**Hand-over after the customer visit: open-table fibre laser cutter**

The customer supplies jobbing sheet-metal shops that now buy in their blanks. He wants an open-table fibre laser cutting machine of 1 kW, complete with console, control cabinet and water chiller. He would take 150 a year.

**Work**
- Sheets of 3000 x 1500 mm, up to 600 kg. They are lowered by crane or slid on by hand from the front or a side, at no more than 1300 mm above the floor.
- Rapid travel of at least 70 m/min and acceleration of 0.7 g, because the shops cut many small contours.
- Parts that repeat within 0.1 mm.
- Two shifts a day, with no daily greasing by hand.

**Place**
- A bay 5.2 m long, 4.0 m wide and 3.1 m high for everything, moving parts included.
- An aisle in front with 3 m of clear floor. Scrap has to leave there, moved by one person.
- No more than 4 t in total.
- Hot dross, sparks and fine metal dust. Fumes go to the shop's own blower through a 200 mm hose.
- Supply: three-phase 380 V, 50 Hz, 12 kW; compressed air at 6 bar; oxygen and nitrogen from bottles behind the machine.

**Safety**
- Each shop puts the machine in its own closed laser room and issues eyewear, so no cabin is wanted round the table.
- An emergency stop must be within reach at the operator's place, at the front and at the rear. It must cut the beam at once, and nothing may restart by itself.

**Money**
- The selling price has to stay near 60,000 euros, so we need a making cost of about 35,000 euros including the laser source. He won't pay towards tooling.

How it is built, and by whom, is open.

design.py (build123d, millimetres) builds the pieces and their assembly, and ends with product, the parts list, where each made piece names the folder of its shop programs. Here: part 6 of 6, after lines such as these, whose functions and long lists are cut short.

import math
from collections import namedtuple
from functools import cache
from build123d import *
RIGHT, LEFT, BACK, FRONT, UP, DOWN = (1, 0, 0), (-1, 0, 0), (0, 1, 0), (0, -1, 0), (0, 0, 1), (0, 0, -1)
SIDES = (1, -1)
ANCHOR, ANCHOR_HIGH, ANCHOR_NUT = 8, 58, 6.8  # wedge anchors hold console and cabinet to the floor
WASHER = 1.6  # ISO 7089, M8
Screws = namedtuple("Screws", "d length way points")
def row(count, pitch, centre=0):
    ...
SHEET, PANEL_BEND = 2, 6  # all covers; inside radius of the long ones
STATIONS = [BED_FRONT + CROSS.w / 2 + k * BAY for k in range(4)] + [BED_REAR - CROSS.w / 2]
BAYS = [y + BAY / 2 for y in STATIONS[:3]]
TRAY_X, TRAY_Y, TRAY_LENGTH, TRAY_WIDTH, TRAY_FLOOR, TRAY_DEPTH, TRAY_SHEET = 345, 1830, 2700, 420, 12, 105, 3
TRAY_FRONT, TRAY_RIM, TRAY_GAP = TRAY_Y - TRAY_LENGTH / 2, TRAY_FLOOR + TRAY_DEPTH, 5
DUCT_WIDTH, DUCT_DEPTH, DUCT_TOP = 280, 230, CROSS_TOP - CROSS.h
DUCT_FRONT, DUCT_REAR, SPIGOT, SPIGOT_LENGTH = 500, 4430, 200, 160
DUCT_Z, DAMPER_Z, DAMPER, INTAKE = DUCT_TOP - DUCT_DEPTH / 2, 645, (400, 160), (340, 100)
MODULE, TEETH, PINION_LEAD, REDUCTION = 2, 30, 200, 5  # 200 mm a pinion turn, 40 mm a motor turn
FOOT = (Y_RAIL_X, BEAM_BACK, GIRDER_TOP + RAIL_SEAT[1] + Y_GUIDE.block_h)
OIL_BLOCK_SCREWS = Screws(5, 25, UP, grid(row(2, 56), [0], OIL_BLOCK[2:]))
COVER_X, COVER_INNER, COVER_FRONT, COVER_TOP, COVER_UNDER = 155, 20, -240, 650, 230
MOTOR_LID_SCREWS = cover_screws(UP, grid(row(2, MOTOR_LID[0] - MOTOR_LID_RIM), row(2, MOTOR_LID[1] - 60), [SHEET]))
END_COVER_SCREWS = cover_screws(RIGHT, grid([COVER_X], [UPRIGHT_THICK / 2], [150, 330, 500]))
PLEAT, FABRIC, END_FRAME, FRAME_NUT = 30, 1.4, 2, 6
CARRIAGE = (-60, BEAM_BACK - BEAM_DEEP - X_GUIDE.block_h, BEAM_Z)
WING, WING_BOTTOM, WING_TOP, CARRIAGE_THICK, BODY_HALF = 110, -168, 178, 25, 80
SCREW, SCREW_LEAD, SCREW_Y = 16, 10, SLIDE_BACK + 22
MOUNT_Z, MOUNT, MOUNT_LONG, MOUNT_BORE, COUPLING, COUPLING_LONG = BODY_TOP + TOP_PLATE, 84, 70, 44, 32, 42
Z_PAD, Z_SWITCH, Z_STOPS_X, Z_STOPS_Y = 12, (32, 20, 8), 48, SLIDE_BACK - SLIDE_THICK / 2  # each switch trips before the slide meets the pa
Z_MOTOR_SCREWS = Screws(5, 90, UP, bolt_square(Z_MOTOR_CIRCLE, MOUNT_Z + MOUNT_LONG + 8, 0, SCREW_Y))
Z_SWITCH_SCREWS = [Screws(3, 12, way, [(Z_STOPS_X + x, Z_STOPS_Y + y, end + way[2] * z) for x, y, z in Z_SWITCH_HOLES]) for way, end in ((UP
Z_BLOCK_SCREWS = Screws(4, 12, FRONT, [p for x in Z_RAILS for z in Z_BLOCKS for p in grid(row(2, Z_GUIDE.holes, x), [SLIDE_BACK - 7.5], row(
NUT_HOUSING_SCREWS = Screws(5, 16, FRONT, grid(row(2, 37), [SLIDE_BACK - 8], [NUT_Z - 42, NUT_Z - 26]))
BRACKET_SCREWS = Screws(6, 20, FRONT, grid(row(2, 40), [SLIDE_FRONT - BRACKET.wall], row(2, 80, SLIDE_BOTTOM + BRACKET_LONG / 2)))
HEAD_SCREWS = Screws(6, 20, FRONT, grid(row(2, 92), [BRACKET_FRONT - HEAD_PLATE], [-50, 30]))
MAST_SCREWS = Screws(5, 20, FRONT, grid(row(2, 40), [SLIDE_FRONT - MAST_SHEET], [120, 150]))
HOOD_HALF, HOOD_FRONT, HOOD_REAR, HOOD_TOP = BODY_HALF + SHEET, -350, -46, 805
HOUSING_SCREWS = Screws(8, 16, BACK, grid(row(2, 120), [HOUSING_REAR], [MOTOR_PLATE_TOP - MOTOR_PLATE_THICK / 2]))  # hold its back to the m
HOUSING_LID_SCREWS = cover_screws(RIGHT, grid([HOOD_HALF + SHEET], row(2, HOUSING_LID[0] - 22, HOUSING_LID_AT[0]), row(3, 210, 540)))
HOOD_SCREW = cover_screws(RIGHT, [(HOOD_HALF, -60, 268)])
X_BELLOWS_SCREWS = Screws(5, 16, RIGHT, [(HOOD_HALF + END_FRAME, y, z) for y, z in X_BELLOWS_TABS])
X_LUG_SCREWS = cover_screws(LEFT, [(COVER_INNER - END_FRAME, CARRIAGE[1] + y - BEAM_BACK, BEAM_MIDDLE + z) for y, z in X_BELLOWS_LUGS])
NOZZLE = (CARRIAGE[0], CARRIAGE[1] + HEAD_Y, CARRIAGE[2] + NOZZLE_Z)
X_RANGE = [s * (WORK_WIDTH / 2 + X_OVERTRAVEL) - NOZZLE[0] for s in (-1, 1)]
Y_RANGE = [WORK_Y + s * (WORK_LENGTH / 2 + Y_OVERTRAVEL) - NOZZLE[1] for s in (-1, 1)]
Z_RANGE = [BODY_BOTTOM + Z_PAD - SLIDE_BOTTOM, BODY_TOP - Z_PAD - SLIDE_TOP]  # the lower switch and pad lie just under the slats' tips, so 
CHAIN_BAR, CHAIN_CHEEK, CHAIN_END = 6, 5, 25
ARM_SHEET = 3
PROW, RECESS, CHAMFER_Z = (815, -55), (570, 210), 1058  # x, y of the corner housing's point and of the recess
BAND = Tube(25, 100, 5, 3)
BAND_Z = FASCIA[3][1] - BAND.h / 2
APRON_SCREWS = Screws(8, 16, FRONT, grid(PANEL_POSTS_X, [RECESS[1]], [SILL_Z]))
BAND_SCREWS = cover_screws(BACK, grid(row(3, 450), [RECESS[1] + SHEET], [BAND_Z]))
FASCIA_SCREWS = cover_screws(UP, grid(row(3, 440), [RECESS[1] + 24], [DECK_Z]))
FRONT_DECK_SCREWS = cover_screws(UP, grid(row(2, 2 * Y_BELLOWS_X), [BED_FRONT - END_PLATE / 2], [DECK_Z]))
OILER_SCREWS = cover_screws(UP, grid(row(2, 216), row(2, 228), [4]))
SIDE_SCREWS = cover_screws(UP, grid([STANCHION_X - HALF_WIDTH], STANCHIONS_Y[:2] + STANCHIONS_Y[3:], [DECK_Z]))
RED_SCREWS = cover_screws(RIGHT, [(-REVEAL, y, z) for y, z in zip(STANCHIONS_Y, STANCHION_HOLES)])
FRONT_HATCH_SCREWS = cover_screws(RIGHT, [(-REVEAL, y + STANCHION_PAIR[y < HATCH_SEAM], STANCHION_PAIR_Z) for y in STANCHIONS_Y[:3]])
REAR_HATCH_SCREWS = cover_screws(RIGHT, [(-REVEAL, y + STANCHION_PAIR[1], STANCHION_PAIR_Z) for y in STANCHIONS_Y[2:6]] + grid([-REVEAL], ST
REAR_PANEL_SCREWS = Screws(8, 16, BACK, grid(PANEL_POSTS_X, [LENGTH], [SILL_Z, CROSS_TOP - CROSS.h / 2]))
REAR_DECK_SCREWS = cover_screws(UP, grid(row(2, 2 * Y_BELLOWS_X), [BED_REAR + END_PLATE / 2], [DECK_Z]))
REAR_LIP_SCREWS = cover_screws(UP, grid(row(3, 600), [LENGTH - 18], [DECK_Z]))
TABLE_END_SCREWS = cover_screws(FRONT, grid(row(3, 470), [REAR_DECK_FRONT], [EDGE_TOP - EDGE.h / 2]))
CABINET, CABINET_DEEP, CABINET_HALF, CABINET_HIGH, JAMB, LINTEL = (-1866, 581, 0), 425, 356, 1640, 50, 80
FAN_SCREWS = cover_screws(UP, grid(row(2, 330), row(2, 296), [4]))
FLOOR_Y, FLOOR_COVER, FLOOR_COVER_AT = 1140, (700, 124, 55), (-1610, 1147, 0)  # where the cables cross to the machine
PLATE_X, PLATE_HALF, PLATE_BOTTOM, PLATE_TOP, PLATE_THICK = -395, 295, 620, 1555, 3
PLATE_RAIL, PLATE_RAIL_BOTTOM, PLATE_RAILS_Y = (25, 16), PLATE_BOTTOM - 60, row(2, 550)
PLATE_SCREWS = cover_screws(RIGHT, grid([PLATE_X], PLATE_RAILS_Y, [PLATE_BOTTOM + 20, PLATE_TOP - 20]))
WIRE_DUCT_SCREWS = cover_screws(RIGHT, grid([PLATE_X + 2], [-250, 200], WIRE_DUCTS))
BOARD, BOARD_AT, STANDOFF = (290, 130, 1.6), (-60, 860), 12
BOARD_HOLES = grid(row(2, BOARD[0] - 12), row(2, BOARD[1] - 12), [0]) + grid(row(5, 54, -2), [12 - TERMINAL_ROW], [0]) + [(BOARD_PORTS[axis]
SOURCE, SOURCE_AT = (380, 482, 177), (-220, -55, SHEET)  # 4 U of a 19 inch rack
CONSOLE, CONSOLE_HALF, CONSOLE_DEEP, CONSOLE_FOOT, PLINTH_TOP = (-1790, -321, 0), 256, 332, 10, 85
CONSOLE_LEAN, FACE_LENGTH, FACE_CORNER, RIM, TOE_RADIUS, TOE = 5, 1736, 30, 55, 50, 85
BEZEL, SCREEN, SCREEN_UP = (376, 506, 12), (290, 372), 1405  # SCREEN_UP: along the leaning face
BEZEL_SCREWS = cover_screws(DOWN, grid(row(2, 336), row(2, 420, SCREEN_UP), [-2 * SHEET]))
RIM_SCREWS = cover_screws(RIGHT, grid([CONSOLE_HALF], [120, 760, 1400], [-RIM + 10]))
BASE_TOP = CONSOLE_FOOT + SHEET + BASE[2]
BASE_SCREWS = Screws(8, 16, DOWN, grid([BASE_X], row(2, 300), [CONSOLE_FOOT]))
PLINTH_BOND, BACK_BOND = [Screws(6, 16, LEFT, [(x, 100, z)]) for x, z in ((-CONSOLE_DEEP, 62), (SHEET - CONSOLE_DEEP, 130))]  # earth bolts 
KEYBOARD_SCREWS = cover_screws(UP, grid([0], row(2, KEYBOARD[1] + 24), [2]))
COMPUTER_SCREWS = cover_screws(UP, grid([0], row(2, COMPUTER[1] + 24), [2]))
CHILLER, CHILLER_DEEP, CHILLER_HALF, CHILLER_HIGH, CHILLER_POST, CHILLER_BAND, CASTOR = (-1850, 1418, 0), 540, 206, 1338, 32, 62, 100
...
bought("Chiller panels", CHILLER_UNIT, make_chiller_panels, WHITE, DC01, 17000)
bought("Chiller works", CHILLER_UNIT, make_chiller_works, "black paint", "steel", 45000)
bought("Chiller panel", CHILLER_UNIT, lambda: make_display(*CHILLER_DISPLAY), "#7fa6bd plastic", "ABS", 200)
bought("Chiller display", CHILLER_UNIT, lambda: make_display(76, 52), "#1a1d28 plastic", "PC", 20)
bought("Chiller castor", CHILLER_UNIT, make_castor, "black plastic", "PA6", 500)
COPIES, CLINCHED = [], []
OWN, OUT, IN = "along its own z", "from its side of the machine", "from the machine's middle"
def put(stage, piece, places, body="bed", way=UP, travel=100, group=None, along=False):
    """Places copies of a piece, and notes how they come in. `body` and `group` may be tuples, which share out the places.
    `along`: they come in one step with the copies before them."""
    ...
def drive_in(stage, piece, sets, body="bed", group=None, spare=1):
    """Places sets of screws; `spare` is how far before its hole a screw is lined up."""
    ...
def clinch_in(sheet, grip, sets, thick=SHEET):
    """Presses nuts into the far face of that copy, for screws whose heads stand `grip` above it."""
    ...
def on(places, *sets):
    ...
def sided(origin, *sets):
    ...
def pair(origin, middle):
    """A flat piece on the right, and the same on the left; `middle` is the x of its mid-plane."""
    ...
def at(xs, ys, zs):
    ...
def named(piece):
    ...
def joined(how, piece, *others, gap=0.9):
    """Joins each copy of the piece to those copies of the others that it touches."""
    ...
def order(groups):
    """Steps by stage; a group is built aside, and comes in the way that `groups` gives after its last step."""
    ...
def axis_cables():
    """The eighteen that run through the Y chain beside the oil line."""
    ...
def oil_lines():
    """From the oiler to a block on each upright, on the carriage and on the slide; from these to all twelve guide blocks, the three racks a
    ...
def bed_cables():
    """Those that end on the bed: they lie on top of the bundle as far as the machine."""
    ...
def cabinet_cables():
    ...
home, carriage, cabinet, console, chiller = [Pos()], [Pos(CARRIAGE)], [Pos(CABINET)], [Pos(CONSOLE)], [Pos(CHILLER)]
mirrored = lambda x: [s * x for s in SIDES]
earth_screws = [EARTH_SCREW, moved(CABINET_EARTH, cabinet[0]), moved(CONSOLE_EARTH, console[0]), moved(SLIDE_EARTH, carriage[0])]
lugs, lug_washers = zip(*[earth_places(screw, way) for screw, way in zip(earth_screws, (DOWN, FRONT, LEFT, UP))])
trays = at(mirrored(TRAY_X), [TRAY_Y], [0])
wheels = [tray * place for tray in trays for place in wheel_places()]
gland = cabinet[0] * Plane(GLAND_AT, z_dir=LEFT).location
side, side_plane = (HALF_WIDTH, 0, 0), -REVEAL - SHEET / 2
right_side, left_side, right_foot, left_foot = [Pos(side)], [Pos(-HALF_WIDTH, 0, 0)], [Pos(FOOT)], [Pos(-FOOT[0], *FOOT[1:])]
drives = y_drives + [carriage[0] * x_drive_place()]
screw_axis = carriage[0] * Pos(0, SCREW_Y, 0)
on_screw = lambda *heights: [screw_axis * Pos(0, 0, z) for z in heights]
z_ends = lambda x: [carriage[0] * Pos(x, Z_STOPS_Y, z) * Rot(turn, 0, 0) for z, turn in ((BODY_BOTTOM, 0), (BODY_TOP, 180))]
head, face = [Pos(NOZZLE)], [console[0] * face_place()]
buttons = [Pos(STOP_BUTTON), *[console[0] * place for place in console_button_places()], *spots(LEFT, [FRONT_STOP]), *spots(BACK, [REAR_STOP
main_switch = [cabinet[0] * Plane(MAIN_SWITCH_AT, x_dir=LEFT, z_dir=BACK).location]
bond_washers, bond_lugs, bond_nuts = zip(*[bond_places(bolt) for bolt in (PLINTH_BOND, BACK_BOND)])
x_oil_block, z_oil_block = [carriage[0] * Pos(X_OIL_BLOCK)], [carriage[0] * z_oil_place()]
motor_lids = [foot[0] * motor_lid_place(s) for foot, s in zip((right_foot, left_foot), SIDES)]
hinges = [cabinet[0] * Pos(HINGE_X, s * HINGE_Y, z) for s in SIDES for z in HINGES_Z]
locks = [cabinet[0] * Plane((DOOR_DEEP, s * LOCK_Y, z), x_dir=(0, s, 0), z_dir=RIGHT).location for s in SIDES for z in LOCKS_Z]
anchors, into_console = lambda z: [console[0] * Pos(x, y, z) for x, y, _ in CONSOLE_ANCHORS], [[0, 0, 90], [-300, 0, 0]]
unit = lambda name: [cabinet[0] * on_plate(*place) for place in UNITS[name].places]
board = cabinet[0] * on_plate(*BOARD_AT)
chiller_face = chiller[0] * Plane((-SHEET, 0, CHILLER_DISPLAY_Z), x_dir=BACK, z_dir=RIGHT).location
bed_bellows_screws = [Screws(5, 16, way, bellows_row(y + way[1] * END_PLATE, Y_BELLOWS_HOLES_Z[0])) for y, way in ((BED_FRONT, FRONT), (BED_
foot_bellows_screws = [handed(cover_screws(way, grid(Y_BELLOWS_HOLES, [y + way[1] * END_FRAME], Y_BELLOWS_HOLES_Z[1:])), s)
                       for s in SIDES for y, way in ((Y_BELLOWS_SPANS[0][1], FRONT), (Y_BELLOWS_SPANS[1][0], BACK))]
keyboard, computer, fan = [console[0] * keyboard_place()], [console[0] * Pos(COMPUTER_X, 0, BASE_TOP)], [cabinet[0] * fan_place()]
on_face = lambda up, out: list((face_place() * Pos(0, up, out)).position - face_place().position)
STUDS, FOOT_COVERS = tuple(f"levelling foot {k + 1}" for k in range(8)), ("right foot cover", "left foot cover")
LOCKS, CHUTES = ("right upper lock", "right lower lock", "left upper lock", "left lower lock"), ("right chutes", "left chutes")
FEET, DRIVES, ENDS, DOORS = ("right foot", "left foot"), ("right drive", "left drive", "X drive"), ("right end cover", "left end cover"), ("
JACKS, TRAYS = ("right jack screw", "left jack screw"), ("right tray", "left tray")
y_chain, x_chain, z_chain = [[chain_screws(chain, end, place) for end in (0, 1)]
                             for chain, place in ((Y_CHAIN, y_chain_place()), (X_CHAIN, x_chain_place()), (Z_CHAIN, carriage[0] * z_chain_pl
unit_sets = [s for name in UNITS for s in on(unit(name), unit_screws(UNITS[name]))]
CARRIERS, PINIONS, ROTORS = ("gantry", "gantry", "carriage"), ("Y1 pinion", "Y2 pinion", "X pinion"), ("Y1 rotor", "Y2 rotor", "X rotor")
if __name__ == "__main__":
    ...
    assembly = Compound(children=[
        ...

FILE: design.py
        *put(8, "Z motor", on_screw(MOUNT_Z + MOUNT_LONG), "carriage"),  # Z motor
        *put(8, "Z rotor", on_screw(MOUNT_Z + MOUNT_LONG), "Z screw", along=True),  # Z rotor
        *drive_in(8, "Screw M5x90", on(carriage, Z_MOTOR_SCREWS), "carriage"),  # Screw M5x90
        *put(8, "Z pad", z_ends(-Z_STOPS_X), "carriage", OWN, 12),  # Z pad
        *put(8, "Z switch", z_ends(Z_STOPS_X), "carriage", FRONT, 30),  # Z switch
        *drive_in(8, "Screw M3x12", on(carriage, *Z_SWITCH_SCREWS), "carriage"),  # Screw M3x12
        *put(9, "Slide plate", carriage, "slide", FRONT),  # Slide plate
        *drive_in(9, "Screw M4x12", on(carriage, Z_BLOCK_SCREWS), "slide", spare=10),  # Screw M4x12
        *drive_in(9, "Screw M5x16", on(carriage, NUT_HOUSING_SCREWS), "slide"),  # Screw M5x16
        *put(9, "Oil block", z_oil_block, "slide", FRONT),  # Oil block
        *drive_in(9, "Screw M5x25", on(z_oil_block, OIL_BLOCK_SCREWS), "slide"),  # Screw M5x25
        *put(9, "Head bracket", carriage, "slide", FRONT),  # Head bracket
        *drive_in(9, "Screw M6x20", on(carriage, BRACKET_SCREWS), "slide"),  # Screw M6x20
        *put(9, "Earth lug", lugs[3:], "slide", OWN, 20),  # Earth lug
        *put(9, "Earth washer", lug_washers[3:], "slide", OWN, 20),  # Earth washer
        *drive_in(9, "Screw M6x16", earth_screws[3:], "slide"),  # Screw M6x16
        *put(9, "Mast", carriage, "slide", FRONT),  # Mast
        *drive_in(9, "Screw M5x20", on(carriage, MAST_SCREWS), "slide"),  # Screw M5x20
        *put(9, "Head", head, "slide", FRONT),  # Head
        *put(9, "Head drawer", head, "slide", along=True),  # Head drawer
        *put(9, "Focus ring", head, "slide", along=True),  # Focus ring
        *put(9, "Lens", [head[0] * Pos(0, 0, z) for z in LENSES], "slide", along=True),  # Lens
        *put(9, "Ceramic ring", head, "slide", along=True),  # Ceramic ring
        *put(9, "Nozzle", head, "slide", along=True),  # Nozzle
        *put(9, "Fibre plug", head, "slide", along=True),  # Fibre plug
        *drive_in(9, "Screw M6x20", on(carriage, HEAD_SCREWS), "slide"),  # Screw M6x20
        # Covers of the gantry and the carriage
        *put(10, "End cover right", right_foot, "gantry", group=ENDS[0]),  # End cover right
        *put(10, "End cover left", left_foot, "gantry", group=ENDS[1]),  # End cover left
        *put(10, "Bellows frame", pair(FOOT, COVER_INNER + SHEET / 2), "gantry", IN, 20, ENDS),  # Bellows frame
        *clinch_in("Bellows frame-1", END_FRAME, [handed(X_LUG_SCREWS, 1, FOOT)]),  # Clinch nut
        *clinch_in("Bellows frame-2", END_FRAME, [handed(X_LUG_SCREWS, -1, FOOT)]),  # Clinch nut
        *put(10, "Motor cover right", right_foot, "gantry", BACK, 200, ENDS[0]),  # Motor cover right
        *put(10, "Motor cover left", left_foot, "gantry", BACK, 200, ENDS[1]),  # Motor cover left
        *clinch_in("Motor cover right-1", SHEET, on(motor_lids[:1], MOTOR_LID_SCREWS)),  # Clinch nut
        *clinch_in("Motor cover left-1", SHEET, on(motor_lids[1:], MOTOR_LID_SCREWS)),  # Clinch nut
        *drive_in(10, "Cover screw", sided(FOOT, END_COVER_SCREWS), "gantry"),  # Cover screw
        *put(10, "Motor lid", motor_lids, "gantry", OWN),  # Motor lid
        *drive_in(10, "Cover screw", on(motor_lids, MOTOR_LID_SCREWS), "gantry"),  # Cover screw
        *put(11, "Housing roof", carriage, "carriage", group="housing"),  # Housing roof
        *put(11, "Z anchor", carriage, "carriage", DOWN, group="housing"),  # Z anchor
        *clinch_in("Z anchor-1", CHAIN_BAR, z_chain[1:], ARM_SHEET),  # Clinch nut
        *put(11, "X chain arm", carriage, "carriage", LEFT, 200, "housing"),  # X chain arm
        *clinch_in("X chain arm-1", CHAIN_BAR, x_chain[:1], ARM_SHEET),  # Clinch nut
        *put(11, "Housing right", carriage, "carriage", RIGHT, 200, "housing"),  # Housing right
        *clinch_in("Housing right-1", SHEET, on(carriage, HOUSING_LID_SCREWS)),  # Clinch nut
        *put(11, "Housing left", carriage, "carriage", DOWN, 100, "housing"),  # Housing left
        *put(11, "X cable guide", carriage, "carriage", LEFT, 200, "housing"),  # X cable guide
        *drive_in(11, "Housing screw with thread lock", on(carriage, HOUSING_SCREWS), "carriage"),  # Housing screw with thread lock
        *drive_in(12, "Chain screw", y_chain[1:], spare=100),  # Chain screw
        *drive_in(12, "Chain screw", [y_chain[0], x_chain[1]], "gantry", spare=100),  # Chain screw
        *drive_in(12, "Chain screw", [x_chain[0], z_chain[1]], "carriage", spare=250),  # Chain screw
        *drive_in(12, "Long cover screw", z_chain[:1], "slide", spare=100),  # Long cover screw
        *put(13, "Hood front", carriage, "carriage", group="hood"),  # Hood front
        *put(13, "Hood side", [carriage[0], carriage[0] * Pos(-HOOD_HALF - BODY_HALF, 0, 0)], "carriage", DOWN, 100, "hood"),  # Hood side
        *drive_in(13, "Cover screw", on(carriage, *both(HOOD_SCREW)), "carriage"),  # Cover screw
        *put(13, "Housing lid", carriage, "carriage", RIGHT),  # Housing lid
        *drive_in(13, "White cover screw", on(carriage, HOUSING_LID_SCREWS), "carriage"),  # White cover screw
        *drive_in(14, "Long cover screw", on(carriage, *both(X_BELLOWS_SCREWS)), "carriage"),  # Long cover screw
        *drive_in(14, "Cover screw", sided(FOOT, X_LUG_SCREWS), "gantry"),  # Cover screw
        *drive_in(14, "Cover screw", foot_bellows_screws, "gantry"),  # Cover screw
        *drive_in(14, "Long cover screw", bed_bellows_screws),  # Long cover screw
        *put(14, "Grommet", [foot[0] * riser_place(s) for foot, s in zip((right_foot, left_foot), SIDES)], "gantry", OWN, 6),  # Grommet
        *put(14, "Grommet", [carriage[0] * inlet_place()], "carriage", OWN, 6),  # Grommet
        # Cladding and table
        *put(15, "Front deck", home, group="front"),  # Front deck
        *put(15, "Corner right", home, way=DOWN, group="front"),  # Corner right
        *put(15, "Corner left", home, way=DOWN, group="front"),  # Corner left
        *clinch_in("Corner left-1", 4, on([oiler_place()], OILER_SCREWS)),  # Clinch nut
        *put(15, "Apron", home, way=DOWN, travel=1100, group="front"),  # Apron
        *put(15, "Front band", [Pos(0, RECESS[1] - BAND.w / 2, BAND_Z)], way=FRONT, travel=300, group="front"),  # Front band
        *put(15, "Fascia", home, way=FRONT, travel=320, group="front"),  # Fascia
        *clinch_in("Fascia-1", SHEET, [FASCIA_SCREWS]),  # Clinch nut
        *put(15, "Oiler", [oiler_place()], way=OWN, travel=120, group="front"),  # Oiler
        *put(15, "Oiler display", [oiler_place() * Pos(*OILER_DISPLAY_AT, 3)], group="front", along=True),  # Oiler display
        *put(15, "Stop button", buttons[3:4], way=OWN, travel=50, group="front"),  # Stop button
        *put(15, "Button nut", [buttons[3] * Pos(0, 0, -SHEET)], way=RIGHT, travel=50, group="front"),  # Button nut
        *drive_in(15, "Cover screw", [BAND_SCREWS, moved(OILER_SCREWS, oiler_place())], group="front"),  # Cover screw
        *drive_in(15, "White cover screw", [FASCIA_SCREWS], group="front"),  # White cover screw
        *drive_in(15, "Panel screw", [APRON_SCREWS]),  # Panel screw
        *drive_in(15, "White cover screw", [FRONT_DECK_SCREWS]),  # White cover screw
        *put(16, "Rear panel", home, group="rear panel"),  # Rear panel
        *clinch_in("Rear panel-1", SHEET, [REAR_LIP_SCREWS]),  # Clinch nut
        *put(16, "Stop button", buttons[4:], way=OWN, travel=50, group="rear panel"),  # Stop button
        *put(16, "Button nut", [buttons[4] * Pos(0, 0, -SHEET)], way=FRONT, travel=50, group="rear panel"),  # Button nut
        *drive_in(16, "Panel screw", [REAR_PANEL_SCREWS]),  # Panel screw
        *put(16, "Rear deck", home),  # Rear deck
        *drive_in(16, "White cover screw", [REAR_DECK_SCREWS, REAR_LIP_SCREWS]),  # White cover screw
        *put(16, "Rear cover", home, group="rear cover"),  # Rear cover
        *put(16, "Stop button", buttons[:1], way=OWN, travel=50, group="rear cover"),  # Stop button
        *put(16, "Button nut", [buttons[0] * Pos(0, 0, -SHEET)], way=DOWN, travel=50, group="rear cover"),  # Button nut
        *drive_in(16, "Cover screw", [TABLE_END_SCREWS]),  # Cover screw
        *put(17, "Red frame", pair(side, side_plane), way=OUT),  # Red frame
        *put(17, "Hatch front", pair(side, side_plane), way=OUT),  # Hatch front
        *put(17, "Hatch rear", pair(side, side_plane), way=OUT),  # Hatch rear
        *drive_in(17, "Cover screw", sided(side, RED_SCREWS, FRONT_HATCH_SCREWS, REAR_HATCH_SCREWS)),  # Cover screw
        *put(17, "Side right", right_side, way=OUT),  # Side right
        *put(17, "Side left", left_side, way=OUT),  # Side left
        *drive_in(17, "White cover screw", sided(side, SIDE_SCREWS)),  # White cover screw
        *put(18, "Scrap tray", trays, group=TRAYS),  # Scrap tray
        *put(18, "Tray partition", at(mirrored(TRAY_X), STATIONS[1:3], [0]), travel=120, group=TRAYS),  # Tray partition
        *put(18, "Tray handle", at(mirrored(TRAY_X), [TRAY_FRONT], [TRAY_RIM - TRAY_SHEET]), way=FRONT, group=TRAYS),  # Tray handle
        *put(18, "Tray wheel", wheels, way=OWN, travel=16, group=TRAYS),  # Tray wheel
        *put(18, "Wheel nut", [wheel * Pos(0, 0, -TRAY_SHEET) * Rot(180, 0, 0) for wheel in wheels], way=OWN, travel=14, group=TRAYS),  # Wheel nut
        # Control cabinet
        *put(19, "Cabinet floor", [cabinet[0] * Rot(180, 0, 0)]),  # Cabinet floor
        *put(19, "Cabinet shell", cabinet, group="cabinet shell"),  # Cabinet shell
        *clinch_in("Cabinet shell-1", 4, on(fan, FAN_SCREWS)),  # Clinch nut
        *put(19, "Cabinet lid", [cabinet[0] * Pos(0, 0, CABINET_HIGH)]),  # Cabinet lid
        *put(19, "Plate rail", [cabinet[0] * Pos(0, y, 0) for y in PLATE_RAILS_Y], way=RIGHT, travel=440),  # Plate rail
        *put(19, "Hinge pin right", hinges[:2], way=RIGHT),  # Hinge pin right
        *put(19, "Hinge pin left", hinges[2:], way=RIGHT),  # Hinge pin left
        *put(19, "Grommet", [cabinet[0] * place for place in entry_places()], way=OWN, travel=6),  # Grommet
        *put(19, "Gland", [gland], way=OWN, travel=14),  # Gland
        *put(19, "Gland nut", [gland * Pos(0, 0, -SHEET)], way=[[30, 0, 0], [0, -100, 0], [420, 0, 0]]),  # Gland nut
        *put(19, "Earth lug", lugs[1:2], way=OWN, travel=420),  # Earth lug
        *put(19, "Earth washer", lug_washers[1:2], way=OWN, travel=420),  # Earth washer
        *drive_in(19, "Screw M6x16", earth_screws[1:2], spare=420),  # Screw M6x16
        *put(19, "Mounting plate", cabinet, group="mounting plate"),  # Mounting plate
        *clinch_in("Mounting plate-1", 2, on(cabinet, WIRE_DUCT_SCREWS), PLATE_THICK),  # Clinch nut
        *clinch_in("Mounting plate-1", 3, unit_sets, PLATE_THICK),  # Clinch nut
        *drive_in(19, "Cover screw", on(cabinet, PLATE_SCREWS)),  # Cover screw
        *put(19, "Wire duct", cabinet, way=RIGHT, travel=420),  # Wire duct
        *put(19, "Breaker bank", unit("Breaker bank"), way=RIGHT, travel=420),  # Breaker bank
        *put(19, "Contactor", unit("Contactor"), way=RIGHT, travel=420),  # Contactor
        *put(19, "Safety relay", unit("Safety relay"), way=RIGHT, travel=420),  # Safety relay
        *put(19, "Mains filter", unit("Mains filter"), way=RIGHT, travel=420),  # Mains filter
        *put(19, "Power supply", unit("Power supply"), way=RIGHT, travel=420),  # Power supply
        *put(19, "Servo drive", unit("Servo drive"), way=RIGHT, travel=420),  # Servo drive
        *put(19, "Z servo drive", unit("Z servo drive"), way=RIGHT, travel=420),  # Z servo drive
        *put(19, "Height controller", unit("Height controller"), way=RIGHT, travel=420),  # Height controller
        *put(19, "Door terminals", unit("Door terminals"), way=RIGHT, travel=420),  # Door terminals
        *put(19, "Spacer", [board * Pos(p) for p in BOARD_HOLES], way=RIGHT, travel=420),  # Spacer
        *put(19, "Terminal board", [board * Pos(0, 0, STANDOFF)], way=RIGHT, travel=420),  # Terminal board
        *drive_in(19, "Screw M3x6", on([board * Pos(0, 0, STANDOFF + BOARD[2])], Screws(3, 6, UP, BOARD_HOLES)), spare=420),  # Screw M3x6
        *put(19, "Laser source", [cabinet[0] * Pos(SOURCE_AT)], way=[[0, 0, 100], [450, 0, 0]]),  # Laser source
        *drive_in(19, "Cover screw", on(cabinet, WIRE_DUCT_SCREWS) + unit_sets, spare=420),  # Cover screw
        *put(19, "Filter fan", fan, way=FRONT),  # Filter fan
        *drive_in(19, "White cover screw", on(fan, FAN_SCREWS)),  # White cover screw
        *put(19, "Main switch", main_switch, way=[[0, -70, 0], [200, 0, 0]]),  # Main switch
        *put(19, "Switch handle", main_switch, way=OWN, travel=12),  # Switch handle
        *put(20, "Door right", cabinet, DOORS[0], group=DOORS[0]),  # Door right
        *put(20, "Door left", cabinet, DOORS[1], group=DOORS[1]),  # Door left
        *put(20, "Hinge socket", [hinge * Rot(0, 0, turn) for hinge, turn in zip(hinges, (0, 0, 180, 180))], DOORS, RIGHT, 30, DOORS),  # Hinge socket
        *put(20, "Lock", locks, DOORS, RIGHT, 30, DOORS),  # Lock
        *put(20, "Lock barrel", locks, LOCKS, group=DOORS, along=True),  # Lock barrel
        *put(20, "Lock ring", [lock * Pos(0, 0, -SHEET) for lock in locks], DOORS, LEFT, 30, DOORS),  # Lock ring
        *put(20, "Lock tongue", locks, LOCKS, LEFT, 10, DOORS),  # Lock tongue
        *drive_in(20, "Screw M4x12", on(locks, TONGUE_SCREW), LOCKS, DOORS),  # Screw M4x12
        # Console and chiller
        *put(22, "Console plinth", console),  # Console plinth
        *drive_in(22, "Screw M6x16", on(console, PLINTH_BOND)),  # Screw M6x16
        *put(22, "Earth washer", bond_washers[:1], way=OWN, travel=20),  # Earth washer
        *put(22, "Earth lug", bond_lugs[:1], way=OWN, travel=20),  # Earth lug
        *put(22, "Earth nut", bond_nuts[:1], way=OWN, travel=20),  # Earth nut
        *put(22, "Console toe", console, way=RIGHT),  # Console toe
        *put(22, "Console base", console),  # Console base
        *drive_in(22, "Panel screw", on(console, BASE_SCREWS)),  # Panel screw
        *put(22, "Earth lug", lugs[2:3], travel=60),  # Earth lug
        *put(22, "Earth washer", lug_washers[2:3], travel=60),  # Earth washer
        *drive_in(22, "Screw M6x16", earth_screws[2:3], spare=60),  # Screw M6x16
        *put(22, "Console face", face),  # Console face
        *put(22, "Console rim", [face[0] * Pos(0, 0, -(RIM + SHEET) / 2) * Rot(0, turn, 0) for turn in (0, 180)], way=LEFT),  # Console rim
        *put(22, "Shelf", console, group="shelf"),  # Shelf
        *clinch_in("Shelf-1", 2, on(keyboard, KEYBOARD_SCREWS)),  # Clinch nut
        *put(22, "Console cap", face, way=LEFT),  # Console cap
        *put(22, "Rubber foot", [console[0] * p for p in at((30 - CONSOLE_DEEP, -(TOE + TOE_RADIUS) / 2), row(2, 2 * CONSOLE_HALF - 60), [CONSOLE_FOOT])], way=DOWN, travel=5),  # Rubber foot
        *put(22, "Stop button", buttons[1:2], way=OWN, travel=50),  # Stop button
        *put(22, "Reset button", buttons[2:3], way=OWN, travel=50),  # Reset button
        *put(22, "Button nut", [button * Pos(0, 0, -SHEET) for button in buttons[1:3]], way=[[0, -50, 0], [0, 0, -80], [250, 0, 0]]),  # Button nut
        *put(22, "Floor anchor", anchors(0), way=DOWN, travel=ANCHOR_HIGH),  # Floor anchor
        *put(22, "Anchor nut", anchors(CONSOLE_FOOT - ANCHOR_NUT), way=DOWN, travel=20),  # Anchor nut
        *put(22, "Washer", anchors(BASE_TOP), way=into_console),  # Washer
        *put(22, "Anchor nut", anchors(BASE_TOP + WASHER), way=into_console),  # Anchor nut
        *put(22, "Monitor", face, way=[on_face(0, -BEZEL[2] - 1), on_face(-180, 0), [-200, 0, 0]]),  # Monitor
        *put(22, "Small grommet", [console[0] * place for place in console_port_places()], way=OWN, travel=6),  # Small grommet
        *put(22, "Bezel", face, way=OWN),  # Bezel
        *put(22, "Keyboard", keyboard, travel=25),  # Keyboard
        *put(22, "Computer", computer, way=into_console),  # Computer
        *drive_in(22, "Cover screw", on(face, BEZEL_SCREWS) + on(keyboard, KEYBOARD_SCREWS) + on(computer, COMPUTER_SCREWS)),  # Cover screw
        *put(23, "Console back", console, group="console back"),  # Console back
        *clinch_in("Console back-1", SHEET, on(face, *both(RIM_SCREWS))),  # Clinch nut
        *drive_in(23, "Screw M6x16", on(console, BACK_BOND), group="console back"),  # Screw M6x16
        *put(23, "Earth washer", bond_washers[1:], way=OWN, travel=20, group="console back"),  # Earth washer
        *put(23, "Earth lug", bond_lugs[1:], way=OWN, travel=20, group="console back"),  # Earth lug
        *put(23, "Earth nut", bond_nuts[1:], way=OWN, travel=20, group="console back"),  # Earth nut
        *drive_in(23, "White cover screw", on(face, *both(RIM_SCREWS))),  # White cover screw
        *put(24, "Chiller", chiller),  # Chiller
        *put(24, "Chiller panels", chiller, along=True),  # Chiller panels
        *put(24, "Chiller works", chiller, along=True),  # Chiller works
        *put(24, "Chiller panel", [chiller_face], along=True),  # Chiller panel
        *put(24, "Chiller display", [chiller_face * Pos(0, 8, 1.5)], along=True),  # Chiller display
        *put(24, "Chiller castor", [chiller[0] * p for p in at(row(2, CHILLER_DEEP - 100, -CHILLER_DEEP / 2), row(2, 2 * CHILLER_HALF - 70), [0])], along=True),  # Chiller castor
        *put(25, "Floor cover", [Pos(FLOOR_COVER_AT)]),  # Floor cover
    ])

    groups = {"duct": (BACK, 4200), "ball screw": (UP, 470), "coupling": (UP, 60), "housing": (UP, 620), "hood": (FRONT, 320), "front": (FRONT, 150), "rear cover": (UP, 80),
              "rear panel": (BACK, 100), "cabinet shell": (UP, 100), "shelf": (RIGHT, 100), "console back": (LEFT, 300), **{name: (DOWN, 60) for name in STUDS},
              "chain tray": (UP, 700), "chain arm": (LEFT, 120), "beam tray": (BACK, 100), "mounting plate": (RIGHT, 420),
              **{name: (way, 90) for name, way in zip(JACKS, (RIGHT, LEFT))}, **{name: (FRONT, 3300) for name in TRAYS},
              **{name: (UP, 100) for name in FEET}, **{name: (UP, 560) for name in FOOT_COVERS + DRIVES + ENDS}, **{name: (DOWN, 420) for name in CHUTES},
              **{name: ({"turn": {"at": list(hinge.position), "axis": [0, 0, s], "angle": 30}, "path": [[0, 0, 21], [100, 0, 0]]}, None) for name, hinge, s in zip(DOORS, hinges[::2], SIDES)}}
    bodies = {}
    for c in sorted(COPIES, key=lambda c: c.body != "bed"):
        bodies.setdefault(c.body, []).append(c.name)
    turns_per_mm = 360 / PINION_LEAD

    product = {
        "name": "Fibre laser cutting machine TQL-3015B",
        "yearly": 150,

        "pieces": PIECES,
        "bodies": bodies,
        "joins": [
            # MIG fillet welds on the bed and the gantry feet
            *joined("weld", "Sill", "Tie", "Post", "Nut plate", "End plate", "Stanchion"), *joined("weld", "Girder", "Post", "Cross member", "End plate", "Rail seat", "Rack seat", "Y stop", "Lifting pad", "Hopper"),
            *joined("weld", "Cross member", "Hopper", "Duct lid", "Shield", "Panel post"), *joined("weld", "Duct lid", "Duct", "Spigot", "Hopper"), *joined("weld", "Duct", "Hopper"),
            *joined("weld", "Tie", "Panel post"), *joined("weld", "Chute half", "Chute half", "Hopper", "Tray guide"), *joined("weld", "Scrap tray", "Tray partition", "Tray handle"),
            *[[rib, under_it, "weld"] for rib in named("Deck rib") for under_it in ("Table rear-1", named("Cross member")[-1])],
            *joined("weld", "Table edge", "Shield", "Table front", "Table rear"), *joined("weld", "Valve plate", "Post"), *joined("weld", "Y chain tray", "Stanchion"),
            *joined("weld", "Foot plate right", "Foot upright right"), *joined("weld", "Foot plate left", "Foot upright left"),
            *joined("weld", "Foot gusset", "Foot plate right", "Foot plate left", "Foot upright right", "Foot upright left"),
            # TIG seams, ground flush, on the covers
            *joined("weld", "Front deck", "Corner right", "Corner left", "Apron"), *joined("weld", "Apron", "Corner right", "Corner left"),
            *joined("weld", "End cover right", "Motor cover right", "Bellows frame"), *joined("weld", "End cover left", "Motor cover left", "Bellows frame"),
            *joined("weld", "Hood front", "Hood side"), *joined("weld", "X cable guide", "X chain arm", "Housing left"),
            *joined("weld", "Housing roof", "Housing right", "Housing left", "Z anchor", "X chain arm"), *joined("weld", "Housing right", "Housing left", "X chain arm"),
            *joined("weld", "Cabinet shell", "Cabinet lid", "Cabinet floor", "Plate rail", "Hinge pin right", "Hinge pin left"), *joined("weld", "Hinge socket", "Door right", "Door left"),
            *joined("weld", "Console toe", "Console plinth", "Console face"), *joined("weld", "Console face", "Console rim", "Shelf"), *joined("weld", "Console rim", "Console plinth", "Console cap"),
            *joined("rests", "Slat", "Comb"), *joined("rests", "Levelling stud", "Floor pad"), ["Laser source-1", "Cabinet floor-1", "rests"],
            *joined("rests", "Comb", "Cross member"), *joined("rests", "Cross cap", "Cross member"), *joined("rests", "Duct cap", "Duct lid"),
            *[[foot, on_it, "glue"] for foot, on_it in zip(named("Rubber foot"), ["Console plinth-1"] * 2 + ["Console toe-1"] * 2)], ["Oiler display-1", "Oiler-1", "glue"],
            *CLINCHED, *joined("press", "Dowel", "Beam"), *joined("press", "Small dowel", "Z body"),
            *joined("press", "Tail bearing outer", "Bottom plate"), *joined("press", "Ball screw", "Tail bearing inner", "Thrust bearing inner"),
            *joined("clamp", "Coupling", "Ball screw", "Z rotor"), *joined("clamp", "Reducer input", "Y rotor", "X rotor"),
        ],
        "joints": [
            {"name": "Y", "type": "slide", "on": "bed", "moves": "gantry", "at": FOOT, "axis": BACK, "range": Y_RANGE},
            {"name": "X", "type": "slide", "on": "gantry", "moves": "carriage", "at": CARRIAGE, "axis": RIGHT, "range": X_RANGE},
            {"name": "Z", "type": "slide", "on": "carriage", "moves": "slide", "at": screw_axis.position, "axis": UP, "range": Z_RANGE},
            {"name": "Z screw", "type": "hinge", "on": "carriage", "moves": "Z screw", "at": screw_axis.position, "axis": UP},
            *[{"name": name, "type": "hinge", "on": carrier, "moves": name, "at": drive.position, "axis": UP} for names in (PINIONS, ROTORS) for name, carrier, drive in zip(names, CARRIERS, drives)],
            *[{"name": door, "type": "hinge", "on": "bed", "moves": door, "at": hinge.position, "axis": (0, 0, s), "range": [0, 170]} for door, hinge, s in zip(DOORS, hinges[::2], SIDES)],
            *[{"name": name, "type": "hinge", "on": door, "moves": name, "at": lock.position, "axis": (s, 0, 0), "range": [0, 90]}
              for name, door, lock, s in zip(LOCKS, sorted(DOORS * 2, key=DOORS.index), locks, (1, -1, -1, 1))],
        ],
        "couples": [
            *[{"follows": pinion, "drive": axis, "ratio": s * turns_per_mm, "between": [f"Pinion-{k}", rack]}
              for k, pinion, axis, s, rack in zip((1, 2, 3), PINIONS, "YYX", (1, -1, -1), ("Y rack-1", "Y rack-2", "X rack-1"))],
            *[{"follows": rotor, "drive": pinion, "ratio": REDUCTION, "between": [f"Reducer input-{k}", f"Reducer output-{k}"], "unit": True} for k, rotor, pinion in zip((1, 2, 3), ROTORS, PINIONS)],
            {"follows": "Z screw", "drive": "Z", "ratio": -360 / SCREW_LEAD, "between": ["Ball screw-1", "Ball nut-1"], "unit": True},
        ],
        # Thrust: motor torque x 5 x 0.95 / 31.8 mm on the racks, and x 2 pi x 0.9 / 10 mm on the screw; three times that at peak.
        "drives": [
            {"joint": "Y", "by": ["Y motor-1", "Y rotor-1"], "rated": 1070, "peak": 3200, "speed": 1333},
            {"joint": "Y", "by": ["Y motor-2", "Y rotor-2"], "rated": 1070, "peak": 3200, "speed": 1333},
            {"joint": "X", "by": ["X motor-1", "X rotor-1"], "rated": 710, "peak": 2130, "speed": 1333},
            {"joint": "Z", "by": ["Z motor-1", "Z rotor-1"], "rated": 715, "peak": 2140, "speed": 500, "brake": True},
        ],
        "stops": [
            *[{"joint": "Y", "at": end, "between": ["Foot cover right-1", f"Buffer-{k}"]} for end, k in zip(Y_RANGE, (1, 3))],
            *[{"joint": "X", "at": end, "between": ["Carriage plate-1", f"Buffer-{k}"]} for end, k in zip(X_RANGE, (6, 5))],
            *[{"joint": "Z", "at": end, "between": ["Slide plate-1", f"Z pad-{k}"]} for end, k in zip(Z_RANGE, (1, 2))],
        ],
        "slings": [
            *[[name, "bed", "gantry"] for name in named("Pleated bellows Y front") + named("Pleated bellows Y rear")],
            *[[name, "gantry", "carriage"] for name in named("Pleated bellows X right") + named("Pleated bellows X left")],
        ],
        "tools": [{"on": "Nozzle-1", "at": NOZZLE, "payload_kg": 3.5}],
        "beside": named("Floor cover"),  # it lies loose on the floor, astride the cables
        "carries": [{"on": named("Slat"), "newtons": 5900}],
        # Supply: 3 x 380 V, neutral and earth, 32 A, by the mains cable (5 x 6 mm2) through a gland to the lockable main switch, and on to the breaker bank.
        #   3 x 380 V, 16 A: two contactors in series, then the Y1, Y2 and X drives (5.4 A, 16 A peak each); one phase of it feeds the Z drive (2.8 A, 8.4 A peak).
        #   230 V: laser source 20 A, chiller 16 A; control 6 A for computer, fan, and through the filter the power supply. The computer feeds monitor and keyboard.
        #   24 V, 10 A, from the power supply: safety relay, terminal board, height controller, and the Z drive's brake output.
        # Each motor has a power cable (4 x 1.5 mm2) and an encoder cable from its own drive; the Z cable also has the brake's pair.
        # Terminal board, with a multicore cable to the computer's motion card:
        #   a socket each for the Y1, Y2 and X drives: step, direction and enable out; ready and encoder A, B, Z back. A drive that trips or lags stops all axes and the beam.
        #   opto inputs: two limit switches each for Y1, Y2 and X, the three drives' ready, stop, source ready, at height, and the height controller's alarm (tip touch, Z limit, Z drive).
        #   Each Y motor homes on the front switch of its own side and its encoder's index, which squares the gantry.
        #   outputs: gas valves, dampers, follow, gate and enable; 24 V for the oiler; 0 to 10 V for gas pressure and laser power.
        # Height controller: it runs the Z drive, and takes both Z switches and the coaxial lead of the head's preamplifier; heights come from the computer by Ethernet.
        # Earth: from the mains cable to the earth terminals, and from there a wire each to a screw in the cabinet, in the bed's left sill, in the Z slide's head bracket and in the console's base,
        #   with bonding wires on to the console's shell and to its back.
        # Four stop buttons (shelf, front corner, rear cover, rear panel) and the reset button go to the safety relay. At once it opens the source's interlock and takes
        #   the 24 V off gas valves, gate, the drives' enable and the card's stop input: the drives brake to rest and the Z brake closes. After 0.5 s it opens all four drives' STO and
        #   both contactors, whose mirror contacts lie in its reset circuit. The chiller's flow switch lies in the interlock too, and drops source ready.
        #   So do two terminals for the laser room's door contact; they are delivered unbridged, and keep the source off until the contact is wired.
        #   The card latches a stop, an alarm or a loss of source ready and holds gate and enable off, so that shutting the room's door restarts nothing: Reset only gives back the supply, and the work goes on after homing and a new start.
        "cables": axis_cables() + oil_lines() + bed_cables() + cabinet_cables(),
        "order": order(groups),
        "show": [
            {"move": {"Y": -1200, "X": -350, "Z": 60}, "seconds": 1.2}, {"move": {"Z": -70}, "seconds": 0.5}, {"light": True, "seconds": 0.2},
            {"move": {"X": 650}, "seconds": 1, "steady": True}, {"move": {"Y": 900}, "seconds": 1.4, "steady": True},
            {"move": {"X": -350}, "seconds": 1, "steady": True}, {"move": {"Y": -1200}, "seconds": 1.4, "steady": True},
            {"move": {"Z": 60}, "seconds": 0.4}, {"move": {"Y": 0, "X": 0, "Z": 0}, "seconds": 1},
        ],
        "spec": {"grams": 3_300_000, "volts": 380, "watts": 12000,
                 "flows": [{"of": "air", "bar": 0.02, "in": [TRAY_X, BAYS[2], DUCT_TOP], "out": [0, DUCT_REAR + SPIGOT_LENGTH - 10, DUCT_Z], "bore": 40}]},
    }
